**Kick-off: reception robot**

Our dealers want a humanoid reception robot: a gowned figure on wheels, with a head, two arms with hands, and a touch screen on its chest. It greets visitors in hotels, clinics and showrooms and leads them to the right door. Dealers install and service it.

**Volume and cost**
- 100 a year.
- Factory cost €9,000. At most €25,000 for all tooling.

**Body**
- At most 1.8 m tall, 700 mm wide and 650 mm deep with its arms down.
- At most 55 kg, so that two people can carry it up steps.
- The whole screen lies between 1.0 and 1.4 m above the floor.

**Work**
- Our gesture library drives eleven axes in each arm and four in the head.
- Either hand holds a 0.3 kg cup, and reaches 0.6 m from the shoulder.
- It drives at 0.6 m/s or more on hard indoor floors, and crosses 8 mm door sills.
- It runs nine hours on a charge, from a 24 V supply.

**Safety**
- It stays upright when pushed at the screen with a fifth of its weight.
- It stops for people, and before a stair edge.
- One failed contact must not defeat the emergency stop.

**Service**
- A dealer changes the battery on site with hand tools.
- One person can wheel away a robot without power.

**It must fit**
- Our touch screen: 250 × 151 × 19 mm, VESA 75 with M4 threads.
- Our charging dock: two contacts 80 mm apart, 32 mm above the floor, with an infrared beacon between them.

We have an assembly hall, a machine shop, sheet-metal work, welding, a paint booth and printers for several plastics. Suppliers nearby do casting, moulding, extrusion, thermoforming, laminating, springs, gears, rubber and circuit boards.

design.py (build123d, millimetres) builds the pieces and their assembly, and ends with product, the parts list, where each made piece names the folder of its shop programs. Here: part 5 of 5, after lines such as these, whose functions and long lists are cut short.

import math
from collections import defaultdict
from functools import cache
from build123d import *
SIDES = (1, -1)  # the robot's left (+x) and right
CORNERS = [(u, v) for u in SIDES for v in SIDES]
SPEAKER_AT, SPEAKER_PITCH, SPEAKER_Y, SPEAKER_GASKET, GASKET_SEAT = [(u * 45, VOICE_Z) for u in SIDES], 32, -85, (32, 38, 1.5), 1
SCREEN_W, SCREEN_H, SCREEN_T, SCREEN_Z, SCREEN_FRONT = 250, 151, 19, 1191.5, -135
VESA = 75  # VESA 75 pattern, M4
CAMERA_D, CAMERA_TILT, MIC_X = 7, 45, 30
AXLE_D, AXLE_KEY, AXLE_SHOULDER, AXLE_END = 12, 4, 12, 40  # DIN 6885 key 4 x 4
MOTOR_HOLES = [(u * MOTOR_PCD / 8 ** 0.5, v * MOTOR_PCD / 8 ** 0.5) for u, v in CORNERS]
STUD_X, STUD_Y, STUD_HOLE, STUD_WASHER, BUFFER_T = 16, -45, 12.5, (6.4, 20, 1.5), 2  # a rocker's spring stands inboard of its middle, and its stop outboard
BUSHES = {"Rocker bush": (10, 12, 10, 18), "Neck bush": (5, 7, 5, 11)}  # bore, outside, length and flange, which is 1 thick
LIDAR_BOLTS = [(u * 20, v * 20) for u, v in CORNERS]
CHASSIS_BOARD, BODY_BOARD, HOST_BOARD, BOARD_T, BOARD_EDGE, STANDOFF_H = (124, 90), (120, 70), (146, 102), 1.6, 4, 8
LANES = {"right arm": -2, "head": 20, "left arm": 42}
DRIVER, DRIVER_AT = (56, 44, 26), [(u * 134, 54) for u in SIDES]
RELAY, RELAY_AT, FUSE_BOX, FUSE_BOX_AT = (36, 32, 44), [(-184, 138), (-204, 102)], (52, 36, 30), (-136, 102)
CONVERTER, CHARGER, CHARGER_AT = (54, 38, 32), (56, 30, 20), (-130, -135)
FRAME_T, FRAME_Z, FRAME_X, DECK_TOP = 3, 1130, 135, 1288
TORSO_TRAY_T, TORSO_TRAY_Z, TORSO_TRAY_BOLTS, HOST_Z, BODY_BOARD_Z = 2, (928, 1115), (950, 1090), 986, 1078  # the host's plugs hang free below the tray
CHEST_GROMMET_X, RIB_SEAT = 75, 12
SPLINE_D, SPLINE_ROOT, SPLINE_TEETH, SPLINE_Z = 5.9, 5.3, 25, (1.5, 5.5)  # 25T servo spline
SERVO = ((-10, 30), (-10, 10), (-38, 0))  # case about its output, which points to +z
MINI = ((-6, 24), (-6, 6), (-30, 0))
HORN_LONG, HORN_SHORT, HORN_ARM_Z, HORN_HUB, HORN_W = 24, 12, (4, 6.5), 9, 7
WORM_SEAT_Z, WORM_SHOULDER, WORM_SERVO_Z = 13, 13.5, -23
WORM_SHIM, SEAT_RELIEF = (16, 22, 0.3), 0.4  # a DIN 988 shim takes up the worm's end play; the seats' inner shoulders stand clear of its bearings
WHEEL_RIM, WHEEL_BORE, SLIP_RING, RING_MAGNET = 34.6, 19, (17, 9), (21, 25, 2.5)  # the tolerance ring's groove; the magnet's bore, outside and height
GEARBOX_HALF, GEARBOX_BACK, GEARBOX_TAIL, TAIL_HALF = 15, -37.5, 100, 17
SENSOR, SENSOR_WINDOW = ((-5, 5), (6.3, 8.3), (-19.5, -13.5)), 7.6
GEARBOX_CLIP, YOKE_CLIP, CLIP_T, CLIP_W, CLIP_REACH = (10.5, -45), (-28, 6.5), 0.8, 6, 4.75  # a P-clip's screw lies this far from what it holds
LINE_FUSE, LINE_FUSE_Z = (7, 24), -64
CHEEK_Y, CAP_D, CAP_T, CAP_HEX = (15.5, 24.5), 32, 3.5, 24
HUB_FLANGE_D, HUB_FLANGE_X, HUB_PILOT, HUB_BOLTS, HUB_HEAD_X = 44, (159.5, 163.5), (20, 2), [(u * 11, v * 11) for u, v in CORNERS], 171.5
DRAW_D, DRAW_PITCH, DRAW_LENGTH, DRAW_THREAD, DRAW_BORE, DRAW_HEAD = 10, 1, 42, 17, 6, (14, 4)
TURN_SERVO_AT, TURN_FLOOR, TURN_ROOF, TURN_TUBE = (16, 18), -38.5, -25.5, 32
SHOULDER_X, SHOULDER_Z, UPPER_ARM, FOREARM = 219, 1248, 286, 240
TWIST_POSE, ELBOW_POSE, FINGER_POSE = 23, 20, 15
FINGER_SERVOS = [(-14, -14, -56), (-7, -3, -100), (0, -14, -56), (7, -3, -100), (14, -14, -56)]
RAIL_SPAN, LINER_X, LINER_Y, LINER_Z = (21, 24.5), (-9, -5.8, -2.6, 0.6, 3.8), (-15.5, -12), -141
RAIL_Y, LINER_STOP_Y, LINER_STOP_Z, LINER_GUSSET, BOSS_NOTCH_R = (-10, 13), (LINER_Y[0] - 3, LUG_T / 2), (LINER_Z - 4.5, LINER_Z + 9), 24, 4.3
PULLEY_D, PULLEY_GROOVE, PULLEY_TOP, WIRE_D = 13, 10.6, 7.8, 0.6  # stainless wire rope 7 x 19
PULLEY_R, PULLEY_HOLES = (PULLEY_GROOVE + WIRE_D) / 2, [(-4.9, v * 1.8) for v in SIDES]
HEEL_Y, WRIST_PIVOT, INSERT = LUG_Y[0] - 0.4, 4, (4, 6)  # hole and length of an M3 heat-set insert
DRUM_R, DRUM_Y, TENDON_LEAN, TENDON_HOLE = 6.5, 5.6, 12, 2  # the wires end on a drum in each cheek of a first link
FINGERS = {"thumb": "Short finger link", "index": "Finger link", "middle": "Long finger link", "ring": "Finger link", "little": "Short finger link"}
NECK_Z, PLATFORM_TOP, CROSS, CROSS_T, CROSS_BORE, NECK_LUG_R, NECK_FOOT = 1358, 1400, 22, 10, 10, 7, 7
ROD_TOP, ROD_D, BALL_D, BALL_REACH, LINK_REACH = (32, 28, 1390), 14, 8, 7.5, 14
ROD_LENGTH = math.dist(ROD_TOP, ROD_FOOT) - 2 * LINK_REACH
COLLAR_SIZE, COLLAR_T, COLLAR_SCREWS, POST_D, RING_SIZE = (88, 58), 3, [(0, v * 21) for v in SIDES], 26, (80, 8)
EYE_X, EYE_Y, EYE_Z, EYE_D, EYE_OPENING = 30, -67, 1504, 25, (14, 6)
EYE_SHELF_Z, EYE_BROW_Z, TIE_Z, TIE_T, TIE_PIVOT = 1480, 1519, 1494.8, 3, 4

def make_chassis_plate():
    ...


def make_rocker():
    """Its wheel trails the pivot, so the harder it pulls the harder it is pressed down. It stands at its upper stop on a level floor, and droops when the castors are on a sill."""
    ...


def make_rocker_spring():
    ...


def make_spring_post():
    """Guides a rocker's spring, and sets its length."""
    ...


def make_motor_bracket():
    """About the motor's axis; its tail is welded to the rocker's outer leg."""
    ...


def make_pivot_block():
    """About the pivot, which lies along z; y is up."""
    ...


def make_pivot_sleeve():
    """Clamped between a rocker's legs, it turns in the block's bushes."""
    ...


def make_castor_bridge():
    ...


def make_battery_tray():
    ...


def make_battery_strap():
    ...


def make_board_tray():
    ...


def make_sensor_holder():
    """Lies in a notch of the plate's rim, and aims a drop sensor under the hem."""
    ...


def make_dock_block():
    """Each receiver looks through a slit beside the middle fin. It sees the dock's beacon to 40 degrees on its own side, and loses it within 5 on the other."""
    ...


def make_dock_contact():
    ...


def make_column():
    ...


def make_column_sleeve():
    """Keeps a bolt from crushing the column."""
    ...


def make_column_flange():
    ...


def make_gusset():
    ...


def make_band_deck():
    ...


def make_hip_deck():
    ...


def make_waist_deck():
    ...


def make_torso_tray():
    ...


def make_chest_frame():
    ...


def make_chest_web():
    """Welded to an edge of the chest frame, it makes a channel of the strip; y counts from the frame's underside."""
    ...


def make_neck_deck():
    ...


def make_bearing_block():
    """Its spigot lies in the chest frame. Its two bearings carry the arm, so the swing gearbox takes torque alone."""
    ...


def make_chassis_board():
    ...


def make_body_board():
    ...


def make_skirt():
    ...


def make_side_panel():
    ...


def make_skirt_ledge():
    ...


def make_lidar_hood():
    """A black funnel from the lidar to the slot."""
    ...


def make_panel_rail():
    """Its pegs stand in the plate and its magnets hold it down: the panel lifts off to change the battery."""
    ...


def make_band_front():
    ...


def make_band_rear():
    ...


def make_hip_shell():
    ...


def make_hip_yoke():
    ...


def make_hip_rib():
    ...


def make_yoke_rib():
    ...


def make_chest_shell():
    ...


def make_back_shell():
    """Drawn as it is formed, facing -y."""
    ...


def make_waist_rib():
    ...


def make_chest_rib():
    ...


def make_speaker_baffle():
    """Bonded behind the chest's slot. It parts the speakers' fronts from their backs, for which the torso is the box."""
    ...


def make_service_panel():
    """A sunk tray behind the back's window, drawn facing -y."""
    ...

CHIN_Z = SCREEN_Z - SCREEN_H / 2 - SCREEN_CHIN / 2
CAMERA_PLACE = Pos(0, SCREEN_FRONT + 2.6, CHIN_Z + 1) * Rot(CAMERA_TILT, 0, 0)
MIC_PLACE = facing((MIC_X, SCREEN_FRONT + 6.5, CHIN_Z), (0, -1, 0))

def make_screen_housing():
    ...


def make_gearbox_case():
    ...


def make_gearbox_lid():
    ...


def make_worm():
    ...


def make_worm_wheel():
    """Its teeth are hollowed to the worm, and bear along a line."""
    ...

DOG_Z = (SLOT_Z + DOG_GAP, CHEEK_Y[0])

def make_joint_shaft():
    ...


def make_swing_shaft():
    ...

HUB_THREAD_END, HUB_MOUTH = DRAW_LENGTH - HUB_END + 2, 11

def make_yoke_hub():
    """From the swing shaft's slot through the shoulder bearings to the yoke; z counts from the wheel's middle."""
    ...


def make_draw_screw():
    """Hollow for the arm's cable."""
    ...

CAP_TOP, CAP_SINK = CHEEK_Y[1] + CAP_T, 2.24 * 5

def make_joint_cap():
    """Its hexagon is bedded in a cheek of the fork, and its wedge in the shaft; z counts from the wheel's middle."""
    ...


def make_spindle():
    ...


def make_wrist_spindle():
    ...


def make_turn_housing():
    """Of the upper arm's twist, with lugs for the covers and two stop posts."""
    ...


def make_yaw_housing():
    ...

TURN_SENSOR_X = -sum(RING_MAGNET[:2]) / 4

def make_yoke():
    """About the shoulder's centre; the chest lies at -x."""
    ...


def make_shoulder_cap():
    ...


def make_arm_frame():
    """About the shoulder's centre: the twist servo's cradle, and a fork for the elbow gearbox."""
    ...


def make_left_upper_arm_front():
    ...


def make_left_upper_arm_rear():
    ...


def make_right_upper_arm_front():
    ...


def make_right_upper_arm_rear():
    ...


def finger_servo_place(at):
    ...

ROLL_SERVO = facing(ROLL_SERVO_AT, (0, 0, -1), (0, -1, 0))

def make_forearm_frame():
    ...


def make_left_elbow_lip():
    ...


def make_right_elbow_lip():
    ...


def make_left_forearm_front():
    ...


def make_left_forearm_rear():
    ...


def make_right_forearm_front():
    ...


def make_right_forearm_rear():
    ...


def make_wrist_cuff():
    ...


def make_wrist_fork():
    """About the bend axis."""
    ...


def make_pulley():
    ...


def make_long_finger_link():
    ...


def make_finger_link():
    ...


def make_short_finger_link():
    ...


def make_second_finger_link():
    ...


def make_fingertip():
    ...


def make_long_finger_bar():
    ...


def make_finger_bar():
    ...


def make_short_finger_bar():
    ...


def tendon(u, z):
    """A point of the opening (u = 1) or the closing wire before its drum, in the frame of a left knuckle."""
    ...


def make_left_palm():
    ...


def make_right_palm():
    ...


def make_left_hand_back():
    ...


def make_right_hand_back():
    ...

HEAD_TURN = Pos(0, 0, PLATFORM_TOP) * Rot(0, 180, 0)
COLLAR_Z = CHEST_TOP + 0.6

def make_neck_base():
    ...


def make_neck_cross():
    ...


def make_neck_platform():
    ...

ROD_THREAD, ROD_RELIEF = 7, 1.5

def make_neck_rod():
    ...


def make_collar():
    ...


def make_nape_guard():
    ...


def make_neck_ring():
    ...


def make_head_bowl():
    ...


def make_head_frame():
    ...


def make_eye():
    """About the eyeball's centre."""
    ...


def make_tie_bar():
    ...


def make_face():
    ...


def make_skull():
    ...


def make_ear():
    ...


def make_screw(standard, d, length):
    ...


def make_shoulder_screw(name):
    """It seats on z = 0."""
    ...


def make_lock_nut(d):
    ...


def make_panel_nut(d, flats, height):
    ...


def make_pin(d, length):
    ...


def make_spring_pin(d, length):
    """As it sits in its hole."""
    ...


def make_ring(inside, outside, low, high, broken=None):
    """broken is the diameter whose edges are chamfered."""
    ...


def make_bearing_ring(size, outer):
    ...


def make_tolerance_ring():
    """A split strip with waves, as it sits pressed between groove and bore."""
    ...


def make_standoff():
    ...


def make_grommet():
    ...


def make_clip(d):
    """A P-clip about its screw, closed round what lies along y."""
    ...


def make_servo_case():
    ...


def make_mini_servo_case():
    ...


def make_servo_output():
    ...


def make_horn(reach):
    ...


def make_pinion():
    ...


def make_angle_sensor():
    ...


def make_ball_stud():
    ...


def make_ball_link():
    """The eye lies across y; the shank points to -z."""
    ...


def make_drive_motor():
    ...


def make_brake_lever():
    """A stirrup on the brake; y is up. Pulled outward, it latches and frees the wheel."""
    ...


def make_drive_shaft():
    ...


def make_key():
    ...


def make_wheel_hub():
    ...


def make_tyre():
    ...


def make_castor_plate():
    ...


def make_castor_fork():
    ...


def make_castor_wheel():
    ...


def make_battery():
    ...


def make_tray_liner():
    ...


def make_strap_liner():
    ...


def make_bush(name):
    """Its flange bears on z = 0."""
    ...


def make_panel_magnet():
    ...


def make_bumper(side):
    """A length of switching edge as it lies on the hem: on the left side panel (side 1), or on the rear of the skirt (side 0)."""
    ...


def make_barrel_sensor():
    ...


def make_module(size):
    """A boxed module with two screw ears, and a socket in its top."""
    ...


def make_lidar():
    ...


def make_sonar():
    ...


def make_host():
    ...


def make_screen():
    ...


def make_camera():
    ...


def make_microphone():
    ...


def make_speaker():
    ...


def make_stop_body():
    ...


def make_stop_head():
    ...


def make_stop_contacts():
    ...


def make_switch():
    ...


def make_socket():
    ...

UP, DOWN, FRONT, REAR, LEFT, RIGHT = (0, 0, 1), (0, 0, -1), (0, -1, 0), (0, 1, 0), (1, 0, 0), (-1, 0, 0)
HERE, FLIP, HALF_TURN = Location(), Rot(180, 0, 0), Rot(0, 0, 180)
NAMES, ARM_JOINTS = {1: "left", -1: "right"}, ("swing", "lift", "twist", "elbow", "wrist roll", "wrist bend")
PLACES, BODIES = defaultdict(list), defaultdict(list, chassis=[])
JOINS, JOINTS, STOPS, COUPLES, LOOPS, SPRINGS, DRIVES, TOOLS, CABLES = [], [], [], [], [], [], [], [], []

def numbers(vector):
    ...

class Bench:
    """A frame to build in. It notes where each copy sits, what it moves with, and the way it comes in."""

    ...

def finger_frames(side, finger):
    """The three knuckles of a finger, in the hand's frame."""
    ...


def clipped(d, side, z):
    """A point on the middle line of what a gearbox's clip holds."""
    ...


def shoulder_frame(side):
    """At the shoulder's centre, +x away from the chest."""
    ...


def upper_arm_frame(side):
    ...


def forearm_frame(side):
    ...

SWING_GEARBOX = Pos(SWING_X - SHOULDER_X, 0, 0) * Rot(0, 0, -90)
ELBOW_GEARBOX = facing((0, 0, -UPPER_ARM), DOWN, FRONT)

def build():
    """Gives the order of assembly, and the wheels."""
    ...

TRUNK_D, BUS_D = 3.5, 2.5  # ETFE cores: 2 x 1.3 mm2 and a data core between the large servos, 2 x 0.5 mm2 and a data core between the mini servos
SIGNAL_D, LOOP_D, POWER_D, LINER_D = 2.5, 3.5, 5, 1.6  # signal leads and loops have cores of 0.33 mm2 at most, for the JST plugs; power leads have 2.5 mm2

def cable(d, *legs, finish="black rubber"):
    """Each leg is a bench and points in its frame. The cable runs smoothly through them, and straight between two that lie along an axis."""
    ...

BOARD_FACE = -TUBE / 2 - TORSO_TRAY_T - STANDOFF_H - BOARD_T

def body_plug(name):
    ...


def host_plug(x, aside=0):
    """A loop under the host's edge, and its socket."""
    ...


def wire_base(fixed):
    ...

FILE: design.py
def wire_torso(fixed):
    run = lambda d, *points: cable(d, (fixed, *points))
    run(SIGNAL_D, *body_plug("host")[::-1], (-24, -58, 1030), *host_plug(-19, -10))
    rise = lambda x: [(x, -74, 1045), (x, -68, 1150)]
    run(POWER_D, *host_plug(3, -20)[::-1], (-10, -74, 1040), (0, -64, 1160), (0, -70, 1184), (0, -90, SCREEN_Z + 2), (0, SCREEN_FRONT + SCREEN_T - 6, SCREEN_Z + 2))
    behind = SCREEN_FRONT + SCREEN_T + 4.4
    for x, socket, lead in ((-2.5, 22, [(0, -121, CHIN_Z - 3.6), CAMERA_PLACE * Pos(0, 0, -CAMERA_D)]), (2.5, 28, [(MIC_X, -117, CHIN_Z), MIC_PLACE])):
        end = tuple(lead[1].position)
        run(SIGNAL_D, *host_plug(socket)[::-1], *rise(socket / 2 + x), (x, -70, 1180), (x, -84, SCREEN_Z - 4), (x, -107.5, SCREEN_Z - 4), (x, behind, SCREEN_Z - 12), (x, behind, 1165), (end[0], behind + 1, CHIN_Z + 14),
            (end[0], behind - 1, lead[0][2] + 2), lead[0], end)
    for k, (x, z) in enumerate(SPEAKER_AT):
        run(SIGNAL_D, *host_plug(50 - 6 * k)[::-1], (20 + x / 2, -80, 1030), (x, -74, z - 28), (x, SPEAKER_Y + 13, z - 12))
    for u, port in ((1, "head"), (-1, "light")):
        way = [*body_plug(port)[::-1], (u * 58, -62, 1086), (u * 86, -46, 1076), (u * 90, -14, 1082), (u * 73, -3, FRAME_Z - 20), (u * 73, -3, FRAME_Z + 20)]
        if u > 0:
            run(TRUNK_D, *way, (38, -40, 1235), (33, -44, DECK_TOP - 8), (33, -43, DECK_TOP + 8), (30, -32, DECK_TOP + 17), (30, -20, DECK_TOP + 17))
        else:
            run(SIGNAL_D, *way, (-52, 48, 1250), (-44, 51, DECK_TOP), (-24, 42, 1314), (-4, 34, 1322), (0, 33, 1331), (0, 33, COLLAR_Z + COLLAR_T))
    for lane, x in LANES.items():  # a trunk's data core has its own plug
        run(1.2, *body_plug(f"{lane} bus")[::-1], (x, BOARD_FACE - 17, BODY_BOARD_Z + 22), body_plug(lane)[0])
    z = DECK_TOP + 17
    link = [(30, -20, DECK_TOP + 3), (28, -28, DECK_TOP + 4), (14, -38, DECK_TOP + 8)]  # between the neck servos' lower sockets
    run(TRUNK_D, *link, *[(-x, y, z) for x, y, z in link[::-1]])
    into, onward = turn_leads()
    head = fixed.there(HEAD_TURN, "head yaw")
    cable(BUS_D, (fixed, (-30, -20, z), (-30, -32, z), (-33, -43, DECK_TOP + 8), (-31, -41, DECK_TOP - 8), (-16, -20, 1262), (-2, -2, 1274), (0, 0, DECK_TOP), (0, 0, NECK_Z - 16)),
          (fixed.there(HERE, "neck roll"), (0, 0, NECK_Z + 18), (0, 0, PLATFORM_TOP + 30)), (head, *into))
    cable(1, (head, *TURN_SENSOR_LEAD))
    cable(BUS_D, (head, *onward[:3]), (fixed.there(HERE, "head yaw"), (-24, -32, 1456), (-5, -50, 1446), (0, EYE_Y + 10, 1453), (0, EYE_Y + 10, EYE_SHELF_Z - 18)))


TURN_SENSOR_LEAD = [(TURN_SENSOR_X, 0, TURN_FLOOR - 2), (TURN_SENSOR_X, 0, -48), (-7, -5, -60), (3, -6.5, -66), (4.5, -6.5, -73), (9, -6.5, -74.5)]


def turn_leads():
    """From the spindle's bore to the servo of a turn stage, and from its other socket round the cradle and down the carrier."""
    return [(0, 0, -42), (-5, 5, -57), (0, 7, -69), (9, 6, -72)], [(23, 6, -72), (31, 2, -71), (33, -12, -69), (27, -25, -68), (12, -27, -68), (0, -18, -68), (-1, -5, -71), (0, 0, -80), (0, 0, -90)]


def servo_plug(side, x):
    """Through the window of a worm gearbox into a socket of its servo."""
    return [(x, side * 22, -72), (x, side * 12, -70), (x, side * 7, -62), (x, side * 7, WORM_SERVO_Z + SERVO[2][0] + 10)]


def mini_plug(at, x, y=0):
    return [tuple(numbers((at * Pos(x, y, MINI[2][0] + depth)).position)) for depth in (-3, 4)]


def wire_arm(fixed, side):
    arm = NAMES[side]
    shoulder, upper, lower = shoulder_frame(side), upper_arm_frame(side), forearm_frame(side)
    swing_box, yoke, lift_box = fixed.there(shoulder * SWING_GEARBOX), fixed.there(shoulder, f"{arm} swing"), fixed.there(shoulder, f"{arm} lift")
    stage, elbow_box = fixed.there(upper * Pos(0, 0, -GEARBOX_TAIL), f"{arm} twist"), fixed.there(upper * ELBOW_GEARBOX, f"{arm} twist")
    forearm, hand_frame = fixed.there(lower, f"{arm} elbow"), lower * Pos(0, 0, -FOREARM) * Rot(0, 0, -side * TWIST_POSE)
    wrist, hand = fixed.there(hand_frame, f"{arm} wrist roll"), fixed.there(hand_frame, f"{arm} wrist bend")
    for gearbox in (swing_box, lift_box, elbow_box):
        cable(1, (gearbox, (0, -SENSOR[1][1], -17), (0, -10.5, -17), (0, -13.5, -20.5), (0, -13.5, -55), (0.5, -11, -59), (0.5, -7, -59)))
    x = side * (CHEST_GROMMET_X + 2)
    cable(TRUNK_D, (fixed, *body_plug(f"{arm} arm")[::-1], (side * 60, -56, 1078), (side * 86, -40, 1068), (side * 92, -8, 1078), (x, 3, FRAME_Z - 20), (x, 3, FRAME_Z + 14)), (swing_box, (-15, -34, -80), (-17, -18, -74), (-15, -1, -72), *servo_plug(1, -12)[2:]))
    held, over = CHEEK_Y[1] + CLIP_T + TRUNK_D / 2, CAP_TOP + TRUNK_D
    to_axis = [(HUB_FLANGE_X[0] - SHOULDER_X, 0, 0), (-52, 3, 0), (-47, 12, 0), (-42, 23, 0), (YOKE_CLIP[0] - 5, held, 0), (YOKE_CLIP[0] + 3, held, 0), (-13, over, 3)]
    cable(TRUNK_D, (swing_box, *servo_plug(-1, -11)[::-1], (-8, -36, -55), (0, -38, -14), (0, -30, -1), (0, -19, 0)), (yoke, *[(x, side * y, z) for x, y, z in to_axis]),
          (lift_box, (1, side * over, -1), (4, side * (over - 1), -16), clipped(TRUNK_D, side, GEARBOX_CLIP[1] + 4), clipped(TRUNK_D, side, GEARBOX_CLIP[1] - 4), (1, side * 21, -62),
           (-6, side * 20, -71), *servo_plug(side, -12)[1:]))  # between its clips it loops through the lift's axis, and keeps its length as the arm rises
    into, onward = turn_leads()
    tail = lambda way: [(-14, way * 7, -51), (-12, way * 6, -61), (-3, way, -70), (0, 0, -80), (0, 0, -92)]
    cable(TRUNK_D, (lift_box, *tail(-side), (0, 0, -130)), (stage, *into))
    cable(1, (stage, *TURN_SENSOR_LEAD))
    cable(TRUNK_D, (stage, *onward), (elbow_box, *tail(side)[-2::-1]))
    beds = [finger_servo_place(FINGER_SERVOS[k]) for k in (4, 2, 0, 1, 3)]
    beds = beds if side > 0 else [finger_servo_place(FINGER_SERVOS[k]) for k in (0, 2, 4, 3, 1)]
    fuse = lambda along: clipped(LINE_FUSE[0], -side, LINE_FUSE_Z + along)
    cable(TRUNK_D, (elbow_box, *servo_plug(-side, -12)[:0:-1], (-6, -side * 18, -76), fuse(-5), fuse(0)))
    cable(BUS_D, (elbow_box, fuse(LINE_FUSE[1]), fuse(LINE_FUSE[1] + 3), (-3, -side * 31, -18)), (forearm, (side * 31, 3, -12), (side * 29, 18, -40), (side * 21, 28, -57), *mini_plug(beds[0], 7)))
    for a, b in zip(beds[:2], beds[1:3]):
        start, end = mini_plug(a, 13), mini_plug(b, 7)
        cable(BUS_D, (forearm, *start[::-1], (a.position.X - side * 7, 26, -66), *end))
    slot_y, slot_z = mini_plug(beds[3], 0)[1][1] + 2, beds[3].position.Z - 10
    cable(BUS_D, (forearm, *mini_plug(beds[2], 13)[::-1], (-side * 16, 26, -80), (-side * 19, 24, slot_z + 9), (-side * 13, slot_y, slot_z + 2), (-side * 8, slot_y, slot_z + 2)))
    cable(BUS_D, (forearm, (-side * 6, slot_y, slot_z - 2), (side * 6, slot_y, slot_z - 2)))
    cable(BUS_D, (forearm, (8, slot_y, slot_z + 2), (13, slot_y, slot_z + 2), (18, 23, slot_z - 5), (13, 21, -129), (8.5, 12, -140), (9, 7, -148), mini_plug(ROLL_SERVO, 6.5, -3)[1]))
    cable(BUS_D, (forearm, (10, 2, -154.5), (6, 2, -154.5), (0.5, 2, -161), (0, 0, -174), (0, 0, -184)), (wrist, (0, 0, 18)),
          (hand, (-side * 5.5, 3, 11.5), (-side * 8.8, 5.2, 3), (-side * 9.5, 5.4, -3), (-side * 8.5, 10, -9), (-side * 4, 11, -11), (0, 11, -11)))
    for k, (finger, (x, y, z)) in enumerate(zip(FINGERS, FINGER_SERVOS)):
        knuckle = finger_frames(side, finger)[0]
        root, link = knuckle * Rot(0, -FINGER_POSE, 0), hand.there(knuckle, f"{arm} {finger}")
        for u, liner_y in zip(SIDES, LINER_Y):  # the opening and the closing wire
            angle = math.radians(72 * k + 18 * u)
            bore_x, bore_y, lane = 3 * math.cos(angle), 3 * math.sin(angle), (-side * (8.6 - 1.1 * u), 1.6 * k - 4)
            start = (x + u * PULLEY_R, y - PULLEY_TOP + 3)
            stop = (LINER_X[k], liner_y)
            inlet, seat, outlet = [(px, side * py, pz) for px, py, pz in (tendon(u, along) for along in ((24, 20, 2) if finger == "thumb" else (16.5, 15, 2)))]
            lined = [(forearm, (*stop, LINER_Z - 5), (bore_x, bore_y, -173), (bore_x, bore_y, -184)), (forearm.there(Pos(0, 0, -FOREARM), wrist.body), (bore_x, bore_y, 18)), (hand, (*lane, 6), (*lane, -26)),
                     (hand, (side * (u * 2 - 6), -11, -33) if finger == "thumb" else (side * (u * 3 - 1), root.position.Y * 0.9 + u * 2.5, -49)), (hand.there(root), inlet, seat)]
            drum = [(u * DRUM_R * math.cos(t), seat[1], -DRUM_R * math.sin(t)) for t in (math.radians(angle) for angle in (20 - u * 15, 55 - u * 5, 80, 90))]
            cable(WIRE_D, (forearm.there(HERE, f"{arm} {finger} pulley"), (*start, z)), (forearm, (*start, z - 10), (*stop, LINER_STOP_Z[1] + 0.5)), *lined, (hand.there(root), outlet), (link, *drum), finish="stainless steel")
            cable(LINER_D, *lined, finish="stainless steel")  # a close-wound liner, whose ferrules bear on stop and palm, keeps the wrist from pulling the wire


def wire_up():
    fixed = Bench()
    wire_base(fixed)
    wire_torso(fixed)
    for side in SIDES:
        wire_arm(fixed, side)


# ---------------------------------------------------------------- the product

WHITE, DARK, SILVER, BLUE, FRAME_GREY = "white paint", "#3a3c3f plastic", "#b9bbbd paint", "#5fc0e0 paint", "dark grey paint"
MADE = {
    ("mild steel S235", FRAME_GREY): "Chassis plate, Castor bridge, Column, Column sleeve, Column flange, Gusset, Band deck, Hip deck, Waist deck, Chest frame, Chest web, Neck deck",
    ("structural steel S355", FRAME_GREY): "Rocker, Motor bracket",
    ("mild steel S235", "zinc steel"): "Battery tray, Battery strap, Board tray, Torso tray",
    ("steel C45", "blackened steel"): "Joint shaft, Swing shaft, Yoke hub, Draw screw",
    ("steel C45", "steel"): "Worm",
    ("stainless steel 304", "stainless steel"): "Pivot sleeve, Spring post, Long finger bar, Finger bar, Short finger bar",
    ("spring steel", "oiled spring steel"): "Rocker spring",
    ("brass C260", "nickel"): "Dock contact",
    ("aluminium 7075-T6", "aluminium"): "Spindle, Wrist spindle",
    ("aluminium 6061-T6", "aluminium"): "Pivot block, Bearing block, Pulley, Neck cross, Neck rod",
    ("aluminium 6061-T6", BLUE): "Joint cap",
    ("acetal (POM)", "black plastic"): "Tie bar",
    ("rubber", "white plastic"): "Left elbow lip, Right elbow lip",
    ("FR4", "green"): "Chassis board, Body board",
    ("PA12", DARK): "Gearbox case, Gearbox lid, Turn housing, Yaw housing, Yoke, Arm frame, Wrist cuff, Neck base, Neck platform, Head frame, Head bowl",
    ("PA12", SILVER): "Shoulder cap, Forearm frame",
    ("PA12", "#b9bbbd plastic"): "Elbow gearbox case, Elbow gearbox lid",
    ("PA12", WHITE): "Service panel, Face, Skull, Left upper arm front, Left upper arm rear, Right upper arm front, Right upper arm rear, Left forearm front, Left forearm rear, "
                     "Right forearm front, Right forearm rear, Wrist fork, Left palm, Right palm, Left hand back, Right hand back, Long finger link, Finger link, Short finger link, Second finger link, Fingertip",
    ("PA12", "black plastic"): "Lidar hood, Speaker baffle, Dock block, Sensor holder",
    ("ABS", "white plastic"): "Skirt ledge, Hip rib, Yoke rib, Waist rib, Chest rib",
    ("ABS", "#6a6c6f paint"): "Nape guard",
    ("PA12", "#a8aaaa paint"): "Band front, Band rear",
    ("ABS", "#dcdddd paint"): "Hip yoke",
    ("ABS", WHITE): "Skirt, Side panel, Hip shell, Chest shell, Back shell, Collar",
    ("PETG", WHITE): "Screen housing",
    ("PETG", "white plastic"): "Panel rail",
    ("resin", "#5fc0e0 plastic"): "Eye, Ear, Neck ring",
}


def unit(name, material, finish, grams, *threads):
    return {"bought": name, "material": material, "finish": finish, "grams": grams, **({"threads": [t for group in threads for t in group]} if threads else {})}


def tapped(d, spots, z, male=False, pitch=None):
    pitch = pitch or {3: 0.5, 4: 0.7, 5: 0.8, 6: 1}[d]
    return [{"male": male, "d": d, "pitch": pitch, "from": [x, y, z[0]], "to": [x, y, z[1]]} for x, y in spots]


AXIS = [(0, 0)]
MOTOR = "brushless planetary gear motor 42 mm, 24 V 60 W, 30:1, 4.8 N m, Hall encoder, power-off brake 0.2 N m with latching hand release, keyed 12 mm shaft"
BUS_SERVO = "brushless multi-turn bus servo 40 x 20 x 38, 12 V 4.8 A, 3.3 N m, 125 rpm, current limit, magnetic encoder, 25T spline, two latching 3-pole 15 A bus sockets for crimp contacts, sensor port 5 V limited to 0.1 A"
MINI_SERVO = "mini bus servo 30 x 12 x 30, 12 V 1 A, 1.4 N m, 55 rpm, current limit, magnetic encoder, 25T spline"
CASTOR, WHEEL, BALL_JOINT = "plate castor, 50 mm rubber wheel, 70 high, holes 48 x 48, 40 kg", "drive wheel 150 x 40, rubber on aluminium, bore 12 with keyway", "ball link M3 with 8 mm ball stud"
STOP = "emergency stop button for a 22 mm hole, twist release, 2 NC contacts 24 V 5 A"
SOCKET = "charging socket for a 5.5 x 2.5 plug, M12 panel thread, 24 V 5 A"
OUTPUT_THREAD = tapped(3, AXIS, (SPLINE_Z[1], SPLINE_Z[1] - 6))
BOUGHT = {
    "Drive motor": unit(MOTOR, "steel", "black paint", 950, tapped(4, MOTOR_HOLES, (0, -8))),
    "Drive shaft": unit(MOTOR, "steel", "steel", 75, tapped(5, AXIS, (AXLE_END - 0.5, AXLE_END - 14))),
    "Brake lever": unit(MOTOR, "steel", "zinc steel", 25),
    "Stud washer": unit("large or penny washer M6, 20 x 1.5, zinc steel", "steel", "zinc steel", 3.3),

    "Rocker buffer": unit("rubber washer M6, 20 x 2, NBR 80 Shore A", "rubber", "black rubber", 0.7),
    **{f"{place} bumper": unit("safety switching edge 14 x 10, EPDM, self-adhesive, 8k2 end resistor, made to length", "rubber", "#dcdddd plastic", grams) for place, grams in (("End", 20), ("Side", 72))},
    "Key": unit("round-ended key 4 x 4 x 20, DIN 6885", "steel C45", "steel", 2.4),
    "Washer": unit("large or penny washer ISO7093 M5, 15 x 1, zinc steel", "steel", "zinc steel", 1.2),
    "Wheel hub": unit(WHEEL, "aluminium", "black paint", 270),
    "Tyre": unit(WHEEL, "rubber", "black rubber", 370),
    "Castor plate": unit(CASTOR, "steel", "zinc steel", 70),
    "Castor fork": unit(CASTOR, "steel", "black paint", 65),
    "Castor wheel": unit(CASTOR, "rubber", "black rubber", 45),
    **{name: unit("flanged plain bush {} x {} x {}, flange {}, plastic".format(*BUSHES[name]), "filled pa6 with solid lubricant", "#3a3c3f plastic", grams) for name, grams in zip(BUSHES, (0.7, 0.22))},
    "Battery": unit("lithium polymer pack 24 V 15 Ah, 40 A, with protection board and thermistor, XT60 socket", "plastic", "#24508f plastic", 3000),
    "Tray liner": unit("self-adhesive EPDM foam tape, 6 thick", "foam", "black rubber", 14),
    "Strap liner": unit("self-adhesive EPDM foam strip, 6 thick", "foam", "black rubber", 9),
    "Charger": unit("lithium charger module, constant current and voltage, 20 to 32 V in, 24 V pack at 2 A, thermistor input, potted", "aluminium", "aluminium", 60),
    "Fuse box": unit("fuse box 32 V with blade fuses 30 A, 3 A, 3 A and 3 A", "plastic", "black plastic", 55),
    "Relay": unit("sealed DC contactor 50 A, 24 V 1.8 W coil, with mirror contact, flange mount", "plastic", "black plastic", 100),
    "Wheel driver": unit("brushless motor driver 24 V 10 A, RS-485, with brake output", "aluminium", "black paint", 110),
    "Converter": unit("step-down converter 24 V to 12 V, 25 A, constant-current limit at 30 A, potted", "aluminium", "aluminium", 150),
    "Drop sensor": unit("infrared time-of-flight drop sensor 5 V, 20 to 2000 mm, 8 mm barrel", "plastic", "black plastic", 2),
    "Beacon receiver": unit("infrared receiver 38 kHz for a dock's beacon, 5 V, 8 mm barrel", "plastic", "black plastic", 2),
    "Lidar": unit("360 degree lidar 25 m, 5 V 2.5 W, 76 x 41", "plastic", "black plastic", 190, tapped(3, LIDAR_BOLTS, (0, 8))),
    "Sonar": unit("ultrasonic sensor 16 mm, 5 V, 2 m, push-in collar", "plastic", "#a8aaaa plastic", 6),
    "Host": unit("single-board computer 3.5 inch, quad-core 1.8 GHz, 2 GB, Wi-Fi, audio amplifier, 12 V 10 W", "FR4", "green", 180),
    "Screen": unit("open-frame touch screen 10.1 inch, 12 V 8 W, VESA 75", "glass", "#4b4b4b plastic", 750, tapped(4, [(u * VESA / 2, v * VESA / 2) for u, v in CORNERS], (0, 8))),
    "Camera": unit("USB camera 2 megapixel, 120 degree lens, 7 mm barrel, 5 V", "glass", "black plastic", 2),
    "Microphone": unit("electret microphone capsule 9.7 x 4.5", "aluminium", "black plastic", 0.7),
    "Speaker": unit("loudspeaker 40 mm square, holes 32 x 32, 4 ohm 3 W", "steel", "black plastic", 28),
    "Speaker gasket": unit("closed-cell foam gasket for a 40 mm loudspeaker, 38 x 32 x 1.5", "foam", "black rubber", 0.1),
    "Light ring": unit("ring of 10 addressable LEDs 69 x 61, 5 V 0.6 A", "FR4", "white plastic", 5),
    "Stop button body": unit(STOP, "plastic", "yellow plastic", 14, tapped(22, AXIS, (-13, -0.5), True, 1.5)),
    "Stop button head": unit(STOP, "plastic", "red plastic", 14),
    "Stop button nut": unit(STOP, "plastic", "black plastic", 2, tapped(22, AXIS, (0, 6), pitch=1.5)),
    "Stop button contacts": unit(STOP, "plastic", "black plastic", 28),
    "Main switch": unit("round rocker switch, hole 20, on-off, 10 A 250 V", "plastic", "black plastic", 5),
    "Charging socket": unit(SOCKET, "brass", "nickel", 6, tapped(12, AXIS, (-14, 0), True, 1)),
    "Socket nut": unit(SOCKET, "brass", "nickel", 2, tapped(12, AXIS, (0, 4.3), pitch=1)),
    "Servo case": unit(BUS_SERVO, "aluminium", "black paint", 72),
    "Servo output": unit(BUS_SERVO, "steel", "steel", 2, OUTPUT_THREAD),
    "Mini servo case": unit(MINI_SERVO, "aluminium", "black paint", 26),
    "Mini servo output": unit(MINI_SERVO, "steel", "steel", 2, OUTPUT_THREAD),
    "Pinion": unit("servo pinion, module 0.8, 15 teeth, 25T spline, hardened", "steel C45", "steel", 4),
    "Long horn": unit("servo horn 24 mm, 25T spline", "aluminium", "aluminium", 2, tapped(3, [(HORN_LONG, 0)], HORN_ARM_Z)),
    "Short horn": unit("servo horn 12 mm, 25T spline", "aluminium", "aluminium", 1),
    "Worm wheel": unit("throated worm wheel, module 1.5, 20 teeth, for a right-hand single-start worm of 18 pitch diameter, bore 19 H7, CuSn12", "phosphor bronze", "bronze", 46),
    "Tolerance ring": {**unit("tolerance ring 17 x 19 x 9, torque limiter, slips at 18 N m", "spring steel", "steel", 1.3), "flexible": True},
    "Worm shim": unit("shim ring DIN 988 16 x 22 x 0.3, picked from 0.1 to 0.5 at assembly", "steel", "steel", 0.42),
    "Wire washer": unit("large or penny washer ISO7093 M3, 9 x 0.8, zinc steel", "steel", "zinc steel", 0.35),
    "Ring magnet": unit("ring magnet 25 x 21 x 2.5, magnetised across, neodymium", "neodymium", "nickel", 2.7),
    "Angle sensor": unit("off-axis Hall angle sensor 10 x 6 x 2, 5 V, for a servo's sensor port", "FR4", "green", 0.5),
    "Ball link": unit(BALL_JOINT, "nylon", "black plastic", 1, tapped(3, AXIS, (-LINK_REACH, ROD_THREAD + 0.6 - LINK_REACH))),
    "Ball stud": unit(BALL_JOINT, "steel", "steel", 2.5, tapped(3, AXIS, (-BALL_REACH, -BALL_REACH - 4), True)),
    "Shoulder screw": unit("miniature shoulder screw 4 x 4, M3 x 4, stainless", "stainless steel", "steel", 1.4, tapped(3, AXIS, (0, -4), True)),
    "Neck screw": unit("miniature shoulder screw 5 x 8, M4 x 5, stainless", "stainless steel", "steel", 2.8, tapped(4, AXIS, (0, -5), True)),
    "Standoff": unit("brass spacer M3 x 8, hexagon, tapped through", "brass", "brass", 1.3, tapped(3, AXIS, (0, STANDOFF_H))),
    "Grommet": {**unit("rubber grommet for a 20 mm hole, 20 x 15, 3 mm panel", "rubber", "black rubber", 2.17), "flexible": True},
    "Spring pin 3x20": {**unit("slotted spring pin ISO 13337 3 x 20, light duty", "spring steel", "oiled spring steel", 0.36), "flexible": True},
    "Cable clip": {**unit("nylon P-clip 3.5 mm, 6 wide, M3, black", "nylon", "black plastic", 0.15), "flexible": True},
    "Fuse clip": {**unit("nylon P-clip 7 mm, 6 wide, M3, black", "nylon", "black plastic", 0.2), "flexible": True},
    "Forearm fuse": unit("in-line fuse holder 7 x 24 with miniature fuse 5 A slow, 32 V", "plastic", "black plastic", 1.5),
    "Insert": {"bought": "INSERT M3x6"},
    "Panel magnet": {"bought": "MAGNET 15x5"},
}
STANDARDS = {"Cap screw": "ISO4762", "Button screw": "ISO7380", "Countersunk screw": "ISO10642", "Tapping screw": "TAPPING", "Lock nut": "ISO10511", "Nut": "ISO4032", "Pin": "ISO2338"}


def pieces():
    listed = {name: {"folder": name.lower().removeprefix("elbow ").replace(" ", "_"), "material": material, "finish": finish} for (material, finish), names in MADE.items() for name in names.split(", ")}
    listed["Neck rod"]["threads"] = tapped(3, AXIS, (-ROD_THREAD, 0), True) + tapped(3, AXIS, (ROD_LENGTH, ROD_LENGTH + ROD_THREAD), True)
    listed["Draw screw"]["threads"] = tapped(DRAW_D, AXIS, (-DRAW_LENGTH, DRAW_THREAD - DRAW_LENGTH), True, DRAW_PITCH)
    listed["Yoke hub"]["threads"] = tapped(DRAW_D, AXIS, (DOG_Z[0], HUB_THREAD_END), pitch=DRAW_PITCH)
    listed.update(BOUGHT)
    for name in PLACES:
        kind, _, size = name.rpartition(" ")
        if name not in listed:
            listed[name] = {"bought": f"{STANDARDS[kind]} {size}" if kind in STANDARDS else f"BEARING {name.split()[1]}"}
    return listed


def arm_pose(side, *angles, grip=0, **fingers):
    joints = dict(zip(ARM_JOINTS, angles)) | dict.fromkeys(FINGERS, grip) | fingers
    return {f"{NAMES[side]} {joint}": angle for joint, angle in joints.items()}


def head_pose(*angles):
    return dict(zip(("head yaw", "eyes", "neck pitch", "neck roll"), angles))


SHOW = [
    {"move": {"roll": 400} | arm_pose(1, 36, 12, 0, 32, 0, 0) | arm_pose(-1, 0, 0, 0, 0, 0, 0) | head_pose(30, 12, 0, 0), "seconds": 1.6},
    {"move": arm_pose(1, 72, 25, -20, 62, 70, 0, grip=-FINGER_POSE) | arm_pose(-1, 8, 0, 0, 14, 0, 0) | head_pose(30, 12, 0, 8), "seconds": 1.6},
    {"move": arm_pose(1, 72, 25, 25, 62, 70, -20, grip=-FINGER_POSE) | arm_pose(-1, 30, 0, 23, 40, -23, 0) | head_pose(-15, -8, 0, 0), "seconds": 1.2},
    {"move": arm_pose(1, 40, 8, 0, 32, 30, 0) | arm_pose(-1, 30, 6, 23, 40, -23, 10, grip=40) | head_pose(-15, -8, 14, 0), "seconds": 1.4},
    {"move": arm_pose(1, 0, 0, 0, 10, 0, 0) | arm_pose(-1, 15, 45, -25, 15, -23, 10, grip=40, index=-FINGER_POSE) | head_pose(45, -8, 0, 0), "seconds": 1.8},
]


def copies(piece, shape):
    return [place * shape for place in PLACES[piece]]


if __name__ == "__main__":
    order, wheels = build()
    wire_up()
    assembly = Compound(children=[
        *copies("Chassis plate", make_chassis_plate()),  # Chassis plate
        *copies("Castor bridge", make_castor_bridge()),  # Castor bridge
        *copies("Rocker", make_rocker()),  # Rocker
        *copies("Pivot block", make_pivot_block()),  # Pivot block
        *copies("Pivot sleeve", make_pivot_sleeve()),  # Pivot sleeve
        *copies("Rocker spring", make_rocker_spring()),  # Rocker spring
        *copies("Spring post", make_spring_post()),  # Spring post
        *copies("Motor bracket", make_motor_bracket()),  # Motor bracket
        *copies("Battery tray", make_battery_tray()),  # Battery tray
        *copies("Battery strap", make_battery_strap()),  # Battery strap
        *copies("Board tray", make_board_tray()),  # Board tray
        *copies("Sensor holder", make_sensor_holder()),  # Sensor holder
        *copies("Dock block", make_dock_block()),  # Dock block
        *copies("Dock contact", make_dock_contact()),  # Dock contact
        *copies("Chassis board", make_chassis_board()),  # Chassis board
        *copies("Column", make_column()),  # Column
        *copies("Column sleeve", make_column_sleeve()),  # Column sleeve
        *copies("Column flange", make_column_flange()),  # Column flange
        *copies("Gusset", make_gusset()),  # Gusset
        *copies("Band deck", make_band_deck()),  # Band deck
        *copies("Hip deck", make_hip_deck()),  # Hip deck
        *copies("Waist deck", make_waist_deck()),  # Waist deck
        *copies("Torso tray", make_torso_tray()),  # Torso tray
        *copies("Body board", make_body_board()),  # Body board
        *copies("Chest frame", make_chest_frame()),  # Chest frame
        *copies("Chest web", make_chest_web()),  # Chest web
        *copies("Neck deck", make_neck_deck()),  # Neck deck
        *copies("Bearing block", make_bearing_block()),  # Bearing block
        *copies("Skirt", make_skirt()),  # Skirt
        *copies("Skirt ledge", make_skirt_ledge()),  # Skirt ledge
        *copies("Lidar hood", make_lidar_hood()),  # Lidar hood
        *copies("Side panel", make_side_panel()),  # Side panel
        *copies("Panel rail", make_panel_rail()),  # Panel rail
        *copies("Band front", make_band_front()),  # Band front
        *copies("Band rear", make_band_rear()),  # Band rear
        *copies("Hip shell", make_hip_shell()),  # Hip shell
        *copies("Hip rib", make_hip_rib()),  # Hip rib
        *copies("Hip yoke", make_hip_yoke()),  # Hip yoke
        *copies("Yoke rib", make_yoke_rib()),  # Yoke rib
        *copies("Chest shell", make_chest_shell()),  # Chest shell
        *copies("Back shell", make_back_shell()),  # Back shell
        *copies("Waist rib", make_waist_rib()),  # Waist rib
        *copies("Chest rib", make_chest_rib()),  # Chest rib
        *copies("Service panel", make_service_panel()),  # Service panel
        *copies("Speaker baffle", make_speaker_baffle()),  # Speaker baffle
        *copies("Screen housing", make_screen_housing()),  # Screen housing
        *copies("Gearbox case", make_gearbox_case()),  # Gearbox case
        *copies("Gearbox lid", make_gearbox_lid()),  # Gearbox lid
        *copies("Worm", make_worm()),  # Worm
        *copies("Joint shaft", make_joint_shaft()),  # Joint shaft
        *copies("Swing shaft", make_swing_shaft()),  # Swing shaft
        *copies("Yoke hub", make_yoke_hub()),  # Yoke hub
        *copies("Draw screw", make_draw_screw()),  # Draw screw
        *copies("Joint cap", make_joint_cap()),  # Joint cap
        *copies("Spindle", make_spindle()),  # Spindle
        *copies("Turn housing", make_turn_housing()),  # Turn housing
        *copies("Yaw housing", make_yaw_housing()),  # Yaw housing
        *copies("Yoke", make_yoke()),  # Yoke
        *copies("Shoulder cap", make_shoulder_cap()),  # Shoulder cap
        *copies("Arm frame", make_arm_frame()),  # Arm frame
        *copies("Left upper arm front", make_left_upper_arm_front()),  # Left upper arm front
        *copies("Left upper arm rear", make_left_upper_arm_rear()),  # Left upper arm rear
        *copies("Right upper arm front", make_right_upper_arm_front()),  # Right upper arm front
        *copies("Right upper arm rear", make_right_upper_arm_rear()),  # Right upper arm rear
        *copies("Forearm frame", make_forearm_frame()),  # Forearm frame
        *copies("Left forearm front", make_left_forearm_front()),  # Left forearm front
        *copies("Left forearm rear", make_left_forearm_rear()),  # Left forearm rear
        *copies("Right forearm front", make_right_forearm_front()),  # Right forearm front
        *copies("Right forearm rear", make_right_forearm_rear()),  # Right forearm rear
        *copies("Left elbow lip", make_left_elbow_lip()),  # Left elbow lip
        *copies("Right elbow lip", make_right_elbow_lip()),  # Right elbow lip
        *copies("Pulley", make_pulley()),  # Pulley
        *copies("Wrist cuff", make_wrist_cuff()),  # Wrist cuff
        *copies("Wrist spindle", make_wrist_spindle()),  # Wrist spindle
        *copies("Wrist fork", make_wrist_fork()),  # Wrist fork
        *copies("Left palm", make_left_palm()),  # Left palm
        *copies("Right palm", make_right_palm()),  # Right palm
        *copies("Left hand back", make_left_hand_back()),  # Left hand back
        *copies("Right hand back", make_right_hand_back()),  # Right hand back
        *copies("Long finger link", make_long_finger_link()),  # Long finger link
        *copies("Finger link", make_finger_link()),  # Finger link
        *copies("Short finger link", make_short_finger_link()),  # Short finger link
        *copies("Second finger link", make_second_finger_link()),  # Second finger link
        *copies("Fingertip", make_fingertip()),  # Fingertip
        *copies("Long finger bar", make_long_finger_bar()),  # Long finger bar
        *copies("Finger bar", make_finger_bar()),  # Finger bar
        *copies("Short finger bar", make_short_finger_bar()),  # Short finger bar
        *copies("Neck base", make_neck_base()),  # Neck base
        *copies("Collar", make_collar()),  # Collar
        *copies("Nape guard", make_nape_guard()),  # Nape guard
        *copies("Neck ring", make_neck_ring()),  # Neck ring
        *copies("Neck cross", make_neck_cross()),  # Neck cross
        *copies("Neck platform", make_neck_platform()),  # Neck platform
        *copies("Neck rod", make_neck_rod()),  # Neck rod
        *copies("Head bowl", make_head_bowl()),  # Head bowl
        *copies("Head frame", make_head_frame()),  # Head frame
        *copies("Eye", make_eye()),  # Eye
        *copies("Tie bar", make_tie_bar()),  # Tie bar
        *copies("Face", make_face()),  # Face
        *copies("Skull", make_skull()),  # Skull
        *copies("Ear", make_ear()),  # Ear
        *copies("Drive motor", make_drive_motor()),  # Drive motor
        *copies("Drive shaft", make_drive_shaft()),  # Drive shaft
        *copies("Brake lever", make_brake_lever()),  # Brake lever
        *copies("Key", make_key()),  # Key
        *copies("Wheel hub", make_wheel_hub()),  # Wheel hub
        *copies("Tyre", make_tyre()),  # Tyre
        *copies("Castor plate", make_castor_plate()),  # Castor plate
        *copies("Castor wheel", make_castor_wheel()),  # Castor wheel
        *copies("Worm wheel", make_worm_wheel()),  # Worm wheel
        *copies("Tolerance ring", make_tolerance_ring()),  # Tolerance ring
        *copies("Worm shim", make_ring(*WORM_SHIM[:2], 0, WORM_SHIM[2])),  # Worm shim
        *copies("Battery", make_battery()),  # Battery
        *copies("Tray liner", make_tray_liner()),  # Tray liner
        *copies("Strap liner", make_strap_liner()),  # Strap liner
        *copies("Lidar", make_lidar()),  # Lidar
        *copies("Sonar", make_sonar()),  # Sonar
        *copies("Host", make_host()),  # Host
        *copies("Screen", make_screen()),  # Screen
        *copies("Camera", make_camera()),  # Camera
        *copies("Microphone", make_microphone()),  # Microphone
        *copies("Speaker", make_speaker()),  # Speaker
        *copies("Speaker gasket", make_ring(*SPEAKER_GASKET[:2], 0, SPEAKER_GASKET[2])),  # Speaker gasket
        *copies("Servo case", make_servo_case()),  # Servo case
        *copies("Servo output", make_servo_output()),  # Servo output
        *copies("Mini servo case", make_mini_servo_case()),  # Mini servo case
        *copies("Pinion", make_pinion()),  # Pinion
        *copies("Angle sensor", make_angle_sensor()),  # Angle sensor
        *copies("Ball stud", make_ball_stud()),  # Ball stud
        *copies("Ball link", make_ball_link()),  # Ball link
        *copies("Standoff", make_standoff()),  # Standoff
        *copies("Grommet", make_grommet()),  # Grommet
        *copies("Cable clip", make_clip(TRUNK_D)),  # Cable clip
        *copies("Fuse clip", make_clip(LINE_FUSE[0])),  # Fuse clip
        *copies("Forearm fuse", make_pin(*LINE_FUSE)),  # Forearm fuse
        *copies("Castor fork", make_castor_fork()),  # Castor fork
        *copies("Shoulder screw", make_shoulder_screw("Shoulder screw")),  # Shoulder screw
        *copies("Neck screw", make_shoulder_screw("Neck screw")),  # Neck screw
        *copies("Rocker bush", make_bush("Rocker bush")),  # Rocker bush
        *copies("Neck bush", make_bush("Neck bush")),  # Neck bush
        *copies("Mini servo output", make_servo_output()),  # Mini servo output
        *copies("Long horn", make_horn(HORN_LONG)),  # Long horn
        *copies("Short horn", make_horn(HORN_SHORT)),  # Short horn
        *copies("Ring magnet", make_ring(*RING_MAGNET[:2], 0, RING_MAGNET[2], broken=RING_MAGNET[0])),  # Ring magnet
        *copies("Panel magnet", make_panel_magnet()),  # Panel magnet
        *copies("End bumper", make_bumper(0)),  # End bumper
        *copies("Side bumper", make_bumper(1)),  # Side bumper
        *copies("Wheel driver", make_module(DRIVER)),  # Wheel driver
        *copies("Relay", make_module(RELAY)),  # Relay
        *copies("Fuse box", make_module(FUSE_BOX)),  # Fuse box
        *copies("Converter", make_module(CONVERTER)),  # Converter
        *copies("Charger", make_module(CHARGER)),  # Charger
        *copies("Drop sensor", make_barrel_sensor()),  # Drop sensor
        *copies("Beacon receiver", make_barrel_sensor()),  # Beacon receiver
        *copies("Light ring", make_ring(61, 69, 0, 3)),  # Light ring
        *copies("Stop button body", make_stop_body()),  # Stop button body
        *copies("Stop button head", make_stop_head()),  # Stop button head
        *copies("Stop button nut", make_ring(22, 29, 0, 6)),  # Stop button nut
        *copies("Stop button contacts", make_stop_contacts()),  # Stop button contacts
        *copies("Main switch", make_switch()),  # Main switch
        *copies("Charging socket", make_socket()),  # Charging socket
        *copies("Socket nut", make_panel_nut(12, 14, 4.3)),  # Socket nut
        *copies("Washer", make_ring(5.3, 15, 0, 1)),  # Washer
        *copies("Stud washer", make_ring(*STUD_WASHER[:2], 0, STUD_WASHER[2])),  # Stud washer
        *copies("Rocker buffer", make_ring(*STUD_WASHER[:2], 0, BUFFER_T)),  # Rocker buffer
        *copies("Wire washer", make_ring(3.2, 9, 0, 0.8)),  # Wire washer
        *copies("Insert", make_ring(3, INSERT[0], -INSERT[1], 0)),  # Insert
        *copies("Elbow gearbox case", make_gearbox_case()),  # Elbow gearbox case
        *copies("Elbow gearbox lid", make_gearbox_lid()),  # Elbow gearbox lid
        *copies("Bearing 6803 inner ring", make_bearing_ring("6803", outer=False)),  # Bearing 6803 inner ring
        *copies("Bearing 6803 outer ring", make_bearing_ring("6803", outer=True)),  # Bearing 6803 outer ring
        *copies("Bearing 6805 inner ring", make_bearing_ring("6805", outer=False)),  # Bearing 6805 inner ring
        *copies("Bearing 6805 outer ring", make_bearing_ring("6805", outer=True)),  # Bearing 6805 outer ring
        *copies("Bearing 6900 inner ring", make_bearing_ring("6900", outer=False)),  # Bearing 6900 inner ring
        *copies("Bearing 6900 outer ring", make_bearing_ring("6900", outer=True)),  # Bearing 6900 outer ring
        *copies("Button screw M3x5", make_screw("ISO7380", 3, 5)),  # Button screw M3x5
        *copies("Button screw M3x6", make_screw("ISO7380", 3, 6)),  # Button screw M3x6
        *copies("Button screw M3x8", make_screw("ISO7380", 3, 8)),  # Button screw M3x8
        *copies("Button screw M3x16", make_screw("ISO7380", 3, 16)),  # Button screw M3x16
        *copies("Button screw M4x8", make_screw("ISO7380", 4, 8)),  # Button screw M4x8
        *copies("Button screw M4x12", make_screw("ISO7380", 4, 12)),  # Button screw M4x12
        *copies("Button screw M6x16", make_screw("ISO7380", 6, 16)),  # Button screw M6x16
        *copies("Button screw M6x50", make_screw("ISO7380", 6, 50)),  # Button screw M6x50
        *copies("Cap screw M3x10", make_screw("ISO4762", 3, 10)),  # Cap screw M3x10
        *copies("Cap screw M3x16", make_screw("ISO4762", 3, 16)),  # Cap screw M3x16
        *copies("Cap screw M4x10", make_screw("ISO4762", 4, 10)),  # Cap screw M4x10
        *copies("Cap screw M4x12", make_screw("ISO4762", 4, 12)),  # Cap screw M4x12
        *copies("Cap screw M4x16", make_screw("ISO4762", 4, 16)),  # Cap screw M4x16
        *copies("Cap screw M4x20", make_screw("ISO4762", 4, 20)),  # Cap screw M4x20
        *copies("Cap screw M4x35", make_screw("ISO4762", 4, 35)),  # Cap screw M4x35
        *copies("Cap screw M4x40", make_screw("ISO4762", 4, 40)),  # Cap screw M4x40
        *copies("Cap screw M4x45", make_screw("ISO4762", 4, 45)),  # Cap screw M4x45
        *copies("Cap screw M5x10", make_screw("ISO4762", 5, 10)),  # Cap screw M5x10
        *copies("Cap screw M5x20", make_screw("ISO4762", 5, 20)),  # Cap screw M5x20
        *copies("Cap screw M6x45", make_screw("ISO4762", 6, 45)),  # Cap screw M6x45
        *copies("Cap screw M6x65", make_screw("ISO4762", 6, 65)),  # Cap screw M6x65
        *copies("Cap screw M6x90", make_screw("ISO4762", 6, 90)),  # Cap screw M6x90
        *copies("Cap screw M8x16", make_screw("ISO4762", 8, 16)),  # Cap screw M8x16
        *copies("Cap screw M8x20", make_screw("ISO4762", 8, 20)),  # Cap screw M8x20
        *copies("Countersunk screw M4x10", make_screw("ISO10642", 4, 10)),  # Countersunk screw M4x10
        *copies("Countersunk screw M5x25", make_screw("ISO10642", 5, 25)),  # Countersunk screw M5x25
        *copies("Lock nut M4", make_lock_nut(4)),  # Lock nut M4
        *copies("Lock nut M6", make_lock_nut(6)),  # Lock nut M6
        *copies("Lock nut M8", make_lock_nut(8)),  # Lock nut M8
        *copies("Nut M6", make_panel_nut(6, 10, 5.2)),  # Nut M6
        *copies("Pin 2x6", make_pin(2, 6)),  # Pin 2x6
        *copies("Pin 2x14", make_pin(2, 14)),  # Pin 2x14
        *copies("Pin 3x10", make_pin(3, 10)),  # Pin 3x10
        *copies("Pin 3x14", make_pin(3, 14)),  # Pin 3x14
        *copies("Pin 3x35", make_pin(3, 35)),  # Pin 3x35
        *copies("Spring pin 3x20", make_spring_pin(3, 20)),  # Spring pin 3x20
        *copies("Tapping screw 2.2x6.5", make_screw("TAPPING", 2.2, 6.5)),  # Tapping screw 2.2x6.5
        *copies("Tapping screw 2.9x9.5", make_screw("TAPPING", 2.9, 9.5)),  # Tapping screw 2.9x9.5
        *copies("Tapping screw 2.9x13", make_screw("TAPPING", 2.9, 13)),  # Tapping screw 2.9x13
        *copies("Tapping screw 2.9x16", make_screw("TAPPING", 2.9, 16)),  # Tapping screw 2.9x16
        *copies("Tapping screw 2.9x19", make_screw("TAPPING", 2.9, 19)),  # Tapping screw 2.9x19
        *copies("Tapping screw 2.9x22", make_screw("TAPPING", 2.9, 22)),  # Tapping screw 2.9x22
        *copies("Tapping screw 3.9x13", make_screw("TAPPING", 3.9, 13)),  # Tapping screw 3.9x13
        *copies("Tapping screw 3.9x19", make_screw("TAPPING", 3.9, 19)),  # Tapping screw 3.9x19
    ])
    product = {
        "name": "Humanoid reception robot with chest screen",
        "yearly": 100,
        "pieces": pieces(),
        "bodies": dict(BODIES),
        "joins": JOINS,
        "joints": JOINTS,
        "stops": STOPS,
        "loops": LOOPS,
        "couples": COUPLES,
        "springs": SPRINGS,
        "drives": DRIVES,
        "tools": TOOLS,
        "rolls": {"along": list(FRONT), "wheels": wheels},
        # Rails: pack 24 V 15 Ah, 40 A -> fuse box. 30 A fuse -> two contactors (50 A) in series -> two wheel drivers (limited to 6 A each) and three converters; 9 A at full work, 31 A with every drive at its limit.
        #   3 A fuse -> chassis board -> main switch -> chassis board, which makes 12 V 2 A (host, screen, speakers) and 5 V 2 A (sensors, body board, light ring).
        #   Each converter gives 12 V 25 A (30 A into a fault) to one XT30 port of the body board, behind a blade fuse: left arm and right arm 15 A, head 7.5 A. Each forearm has a 5 A fuse at the elbow servo.
        #   A large servo is limited to 2.1 A and a mini servo to 0.65 A: an arm draws 4 x 2.1 + 7 x 0.65 = 13 A at most, 4.6 A of it past the elbow, and the head 7 A.
        #   Socket and dock contacts -> diodes on the chassis board -> charger (2 A, with the pack's thermistor) -> 3 A fuse -> pack. The board senses both, and a live plug in the socket holds the first contactor off.
        # Stop: each of the button's two NC contacts lies in series with one contactor's coil, so either cuts wheels and servos, and the wheel brakes fall in; host and boards stay on.
        #   The board starts the drives only if both mirror contacts are closed and the switched rail is dead. It precharges that rail through 10 ohm and a 3 A fuse, and then closes the contactors.
        # Wheel motors: phases, Hall leads and brake from their drivers; the drivers hang on the chassis board's RS-485. Behind each side panel a lever frees the brake without power.
        # Servos: one three-core bus a limb, in at one socket and out at the other: swing, lift, twist, elbow, five fingers, wrist roll, wrist bend; neck, neck, yaw, eyes.
        #   Each has its own encoder; the angle sensors of swing, lift, twist, elbow and head yaw plug into their servos' current-limited sensor ports. The worms hold without brakes.
        # Lidar, five sonars, six drop sensors, four bumpers and two beacon receivers: chassis board. Screen, camera, microphone and speakers: host. Light ring: body board.
        "cables": CABLES,
        "order": order,
        "show": SHOW,
        "spec": {"size": [628, 596, 1600], "grams": 45000, "volts": 24, "run_hours": 9},
    }
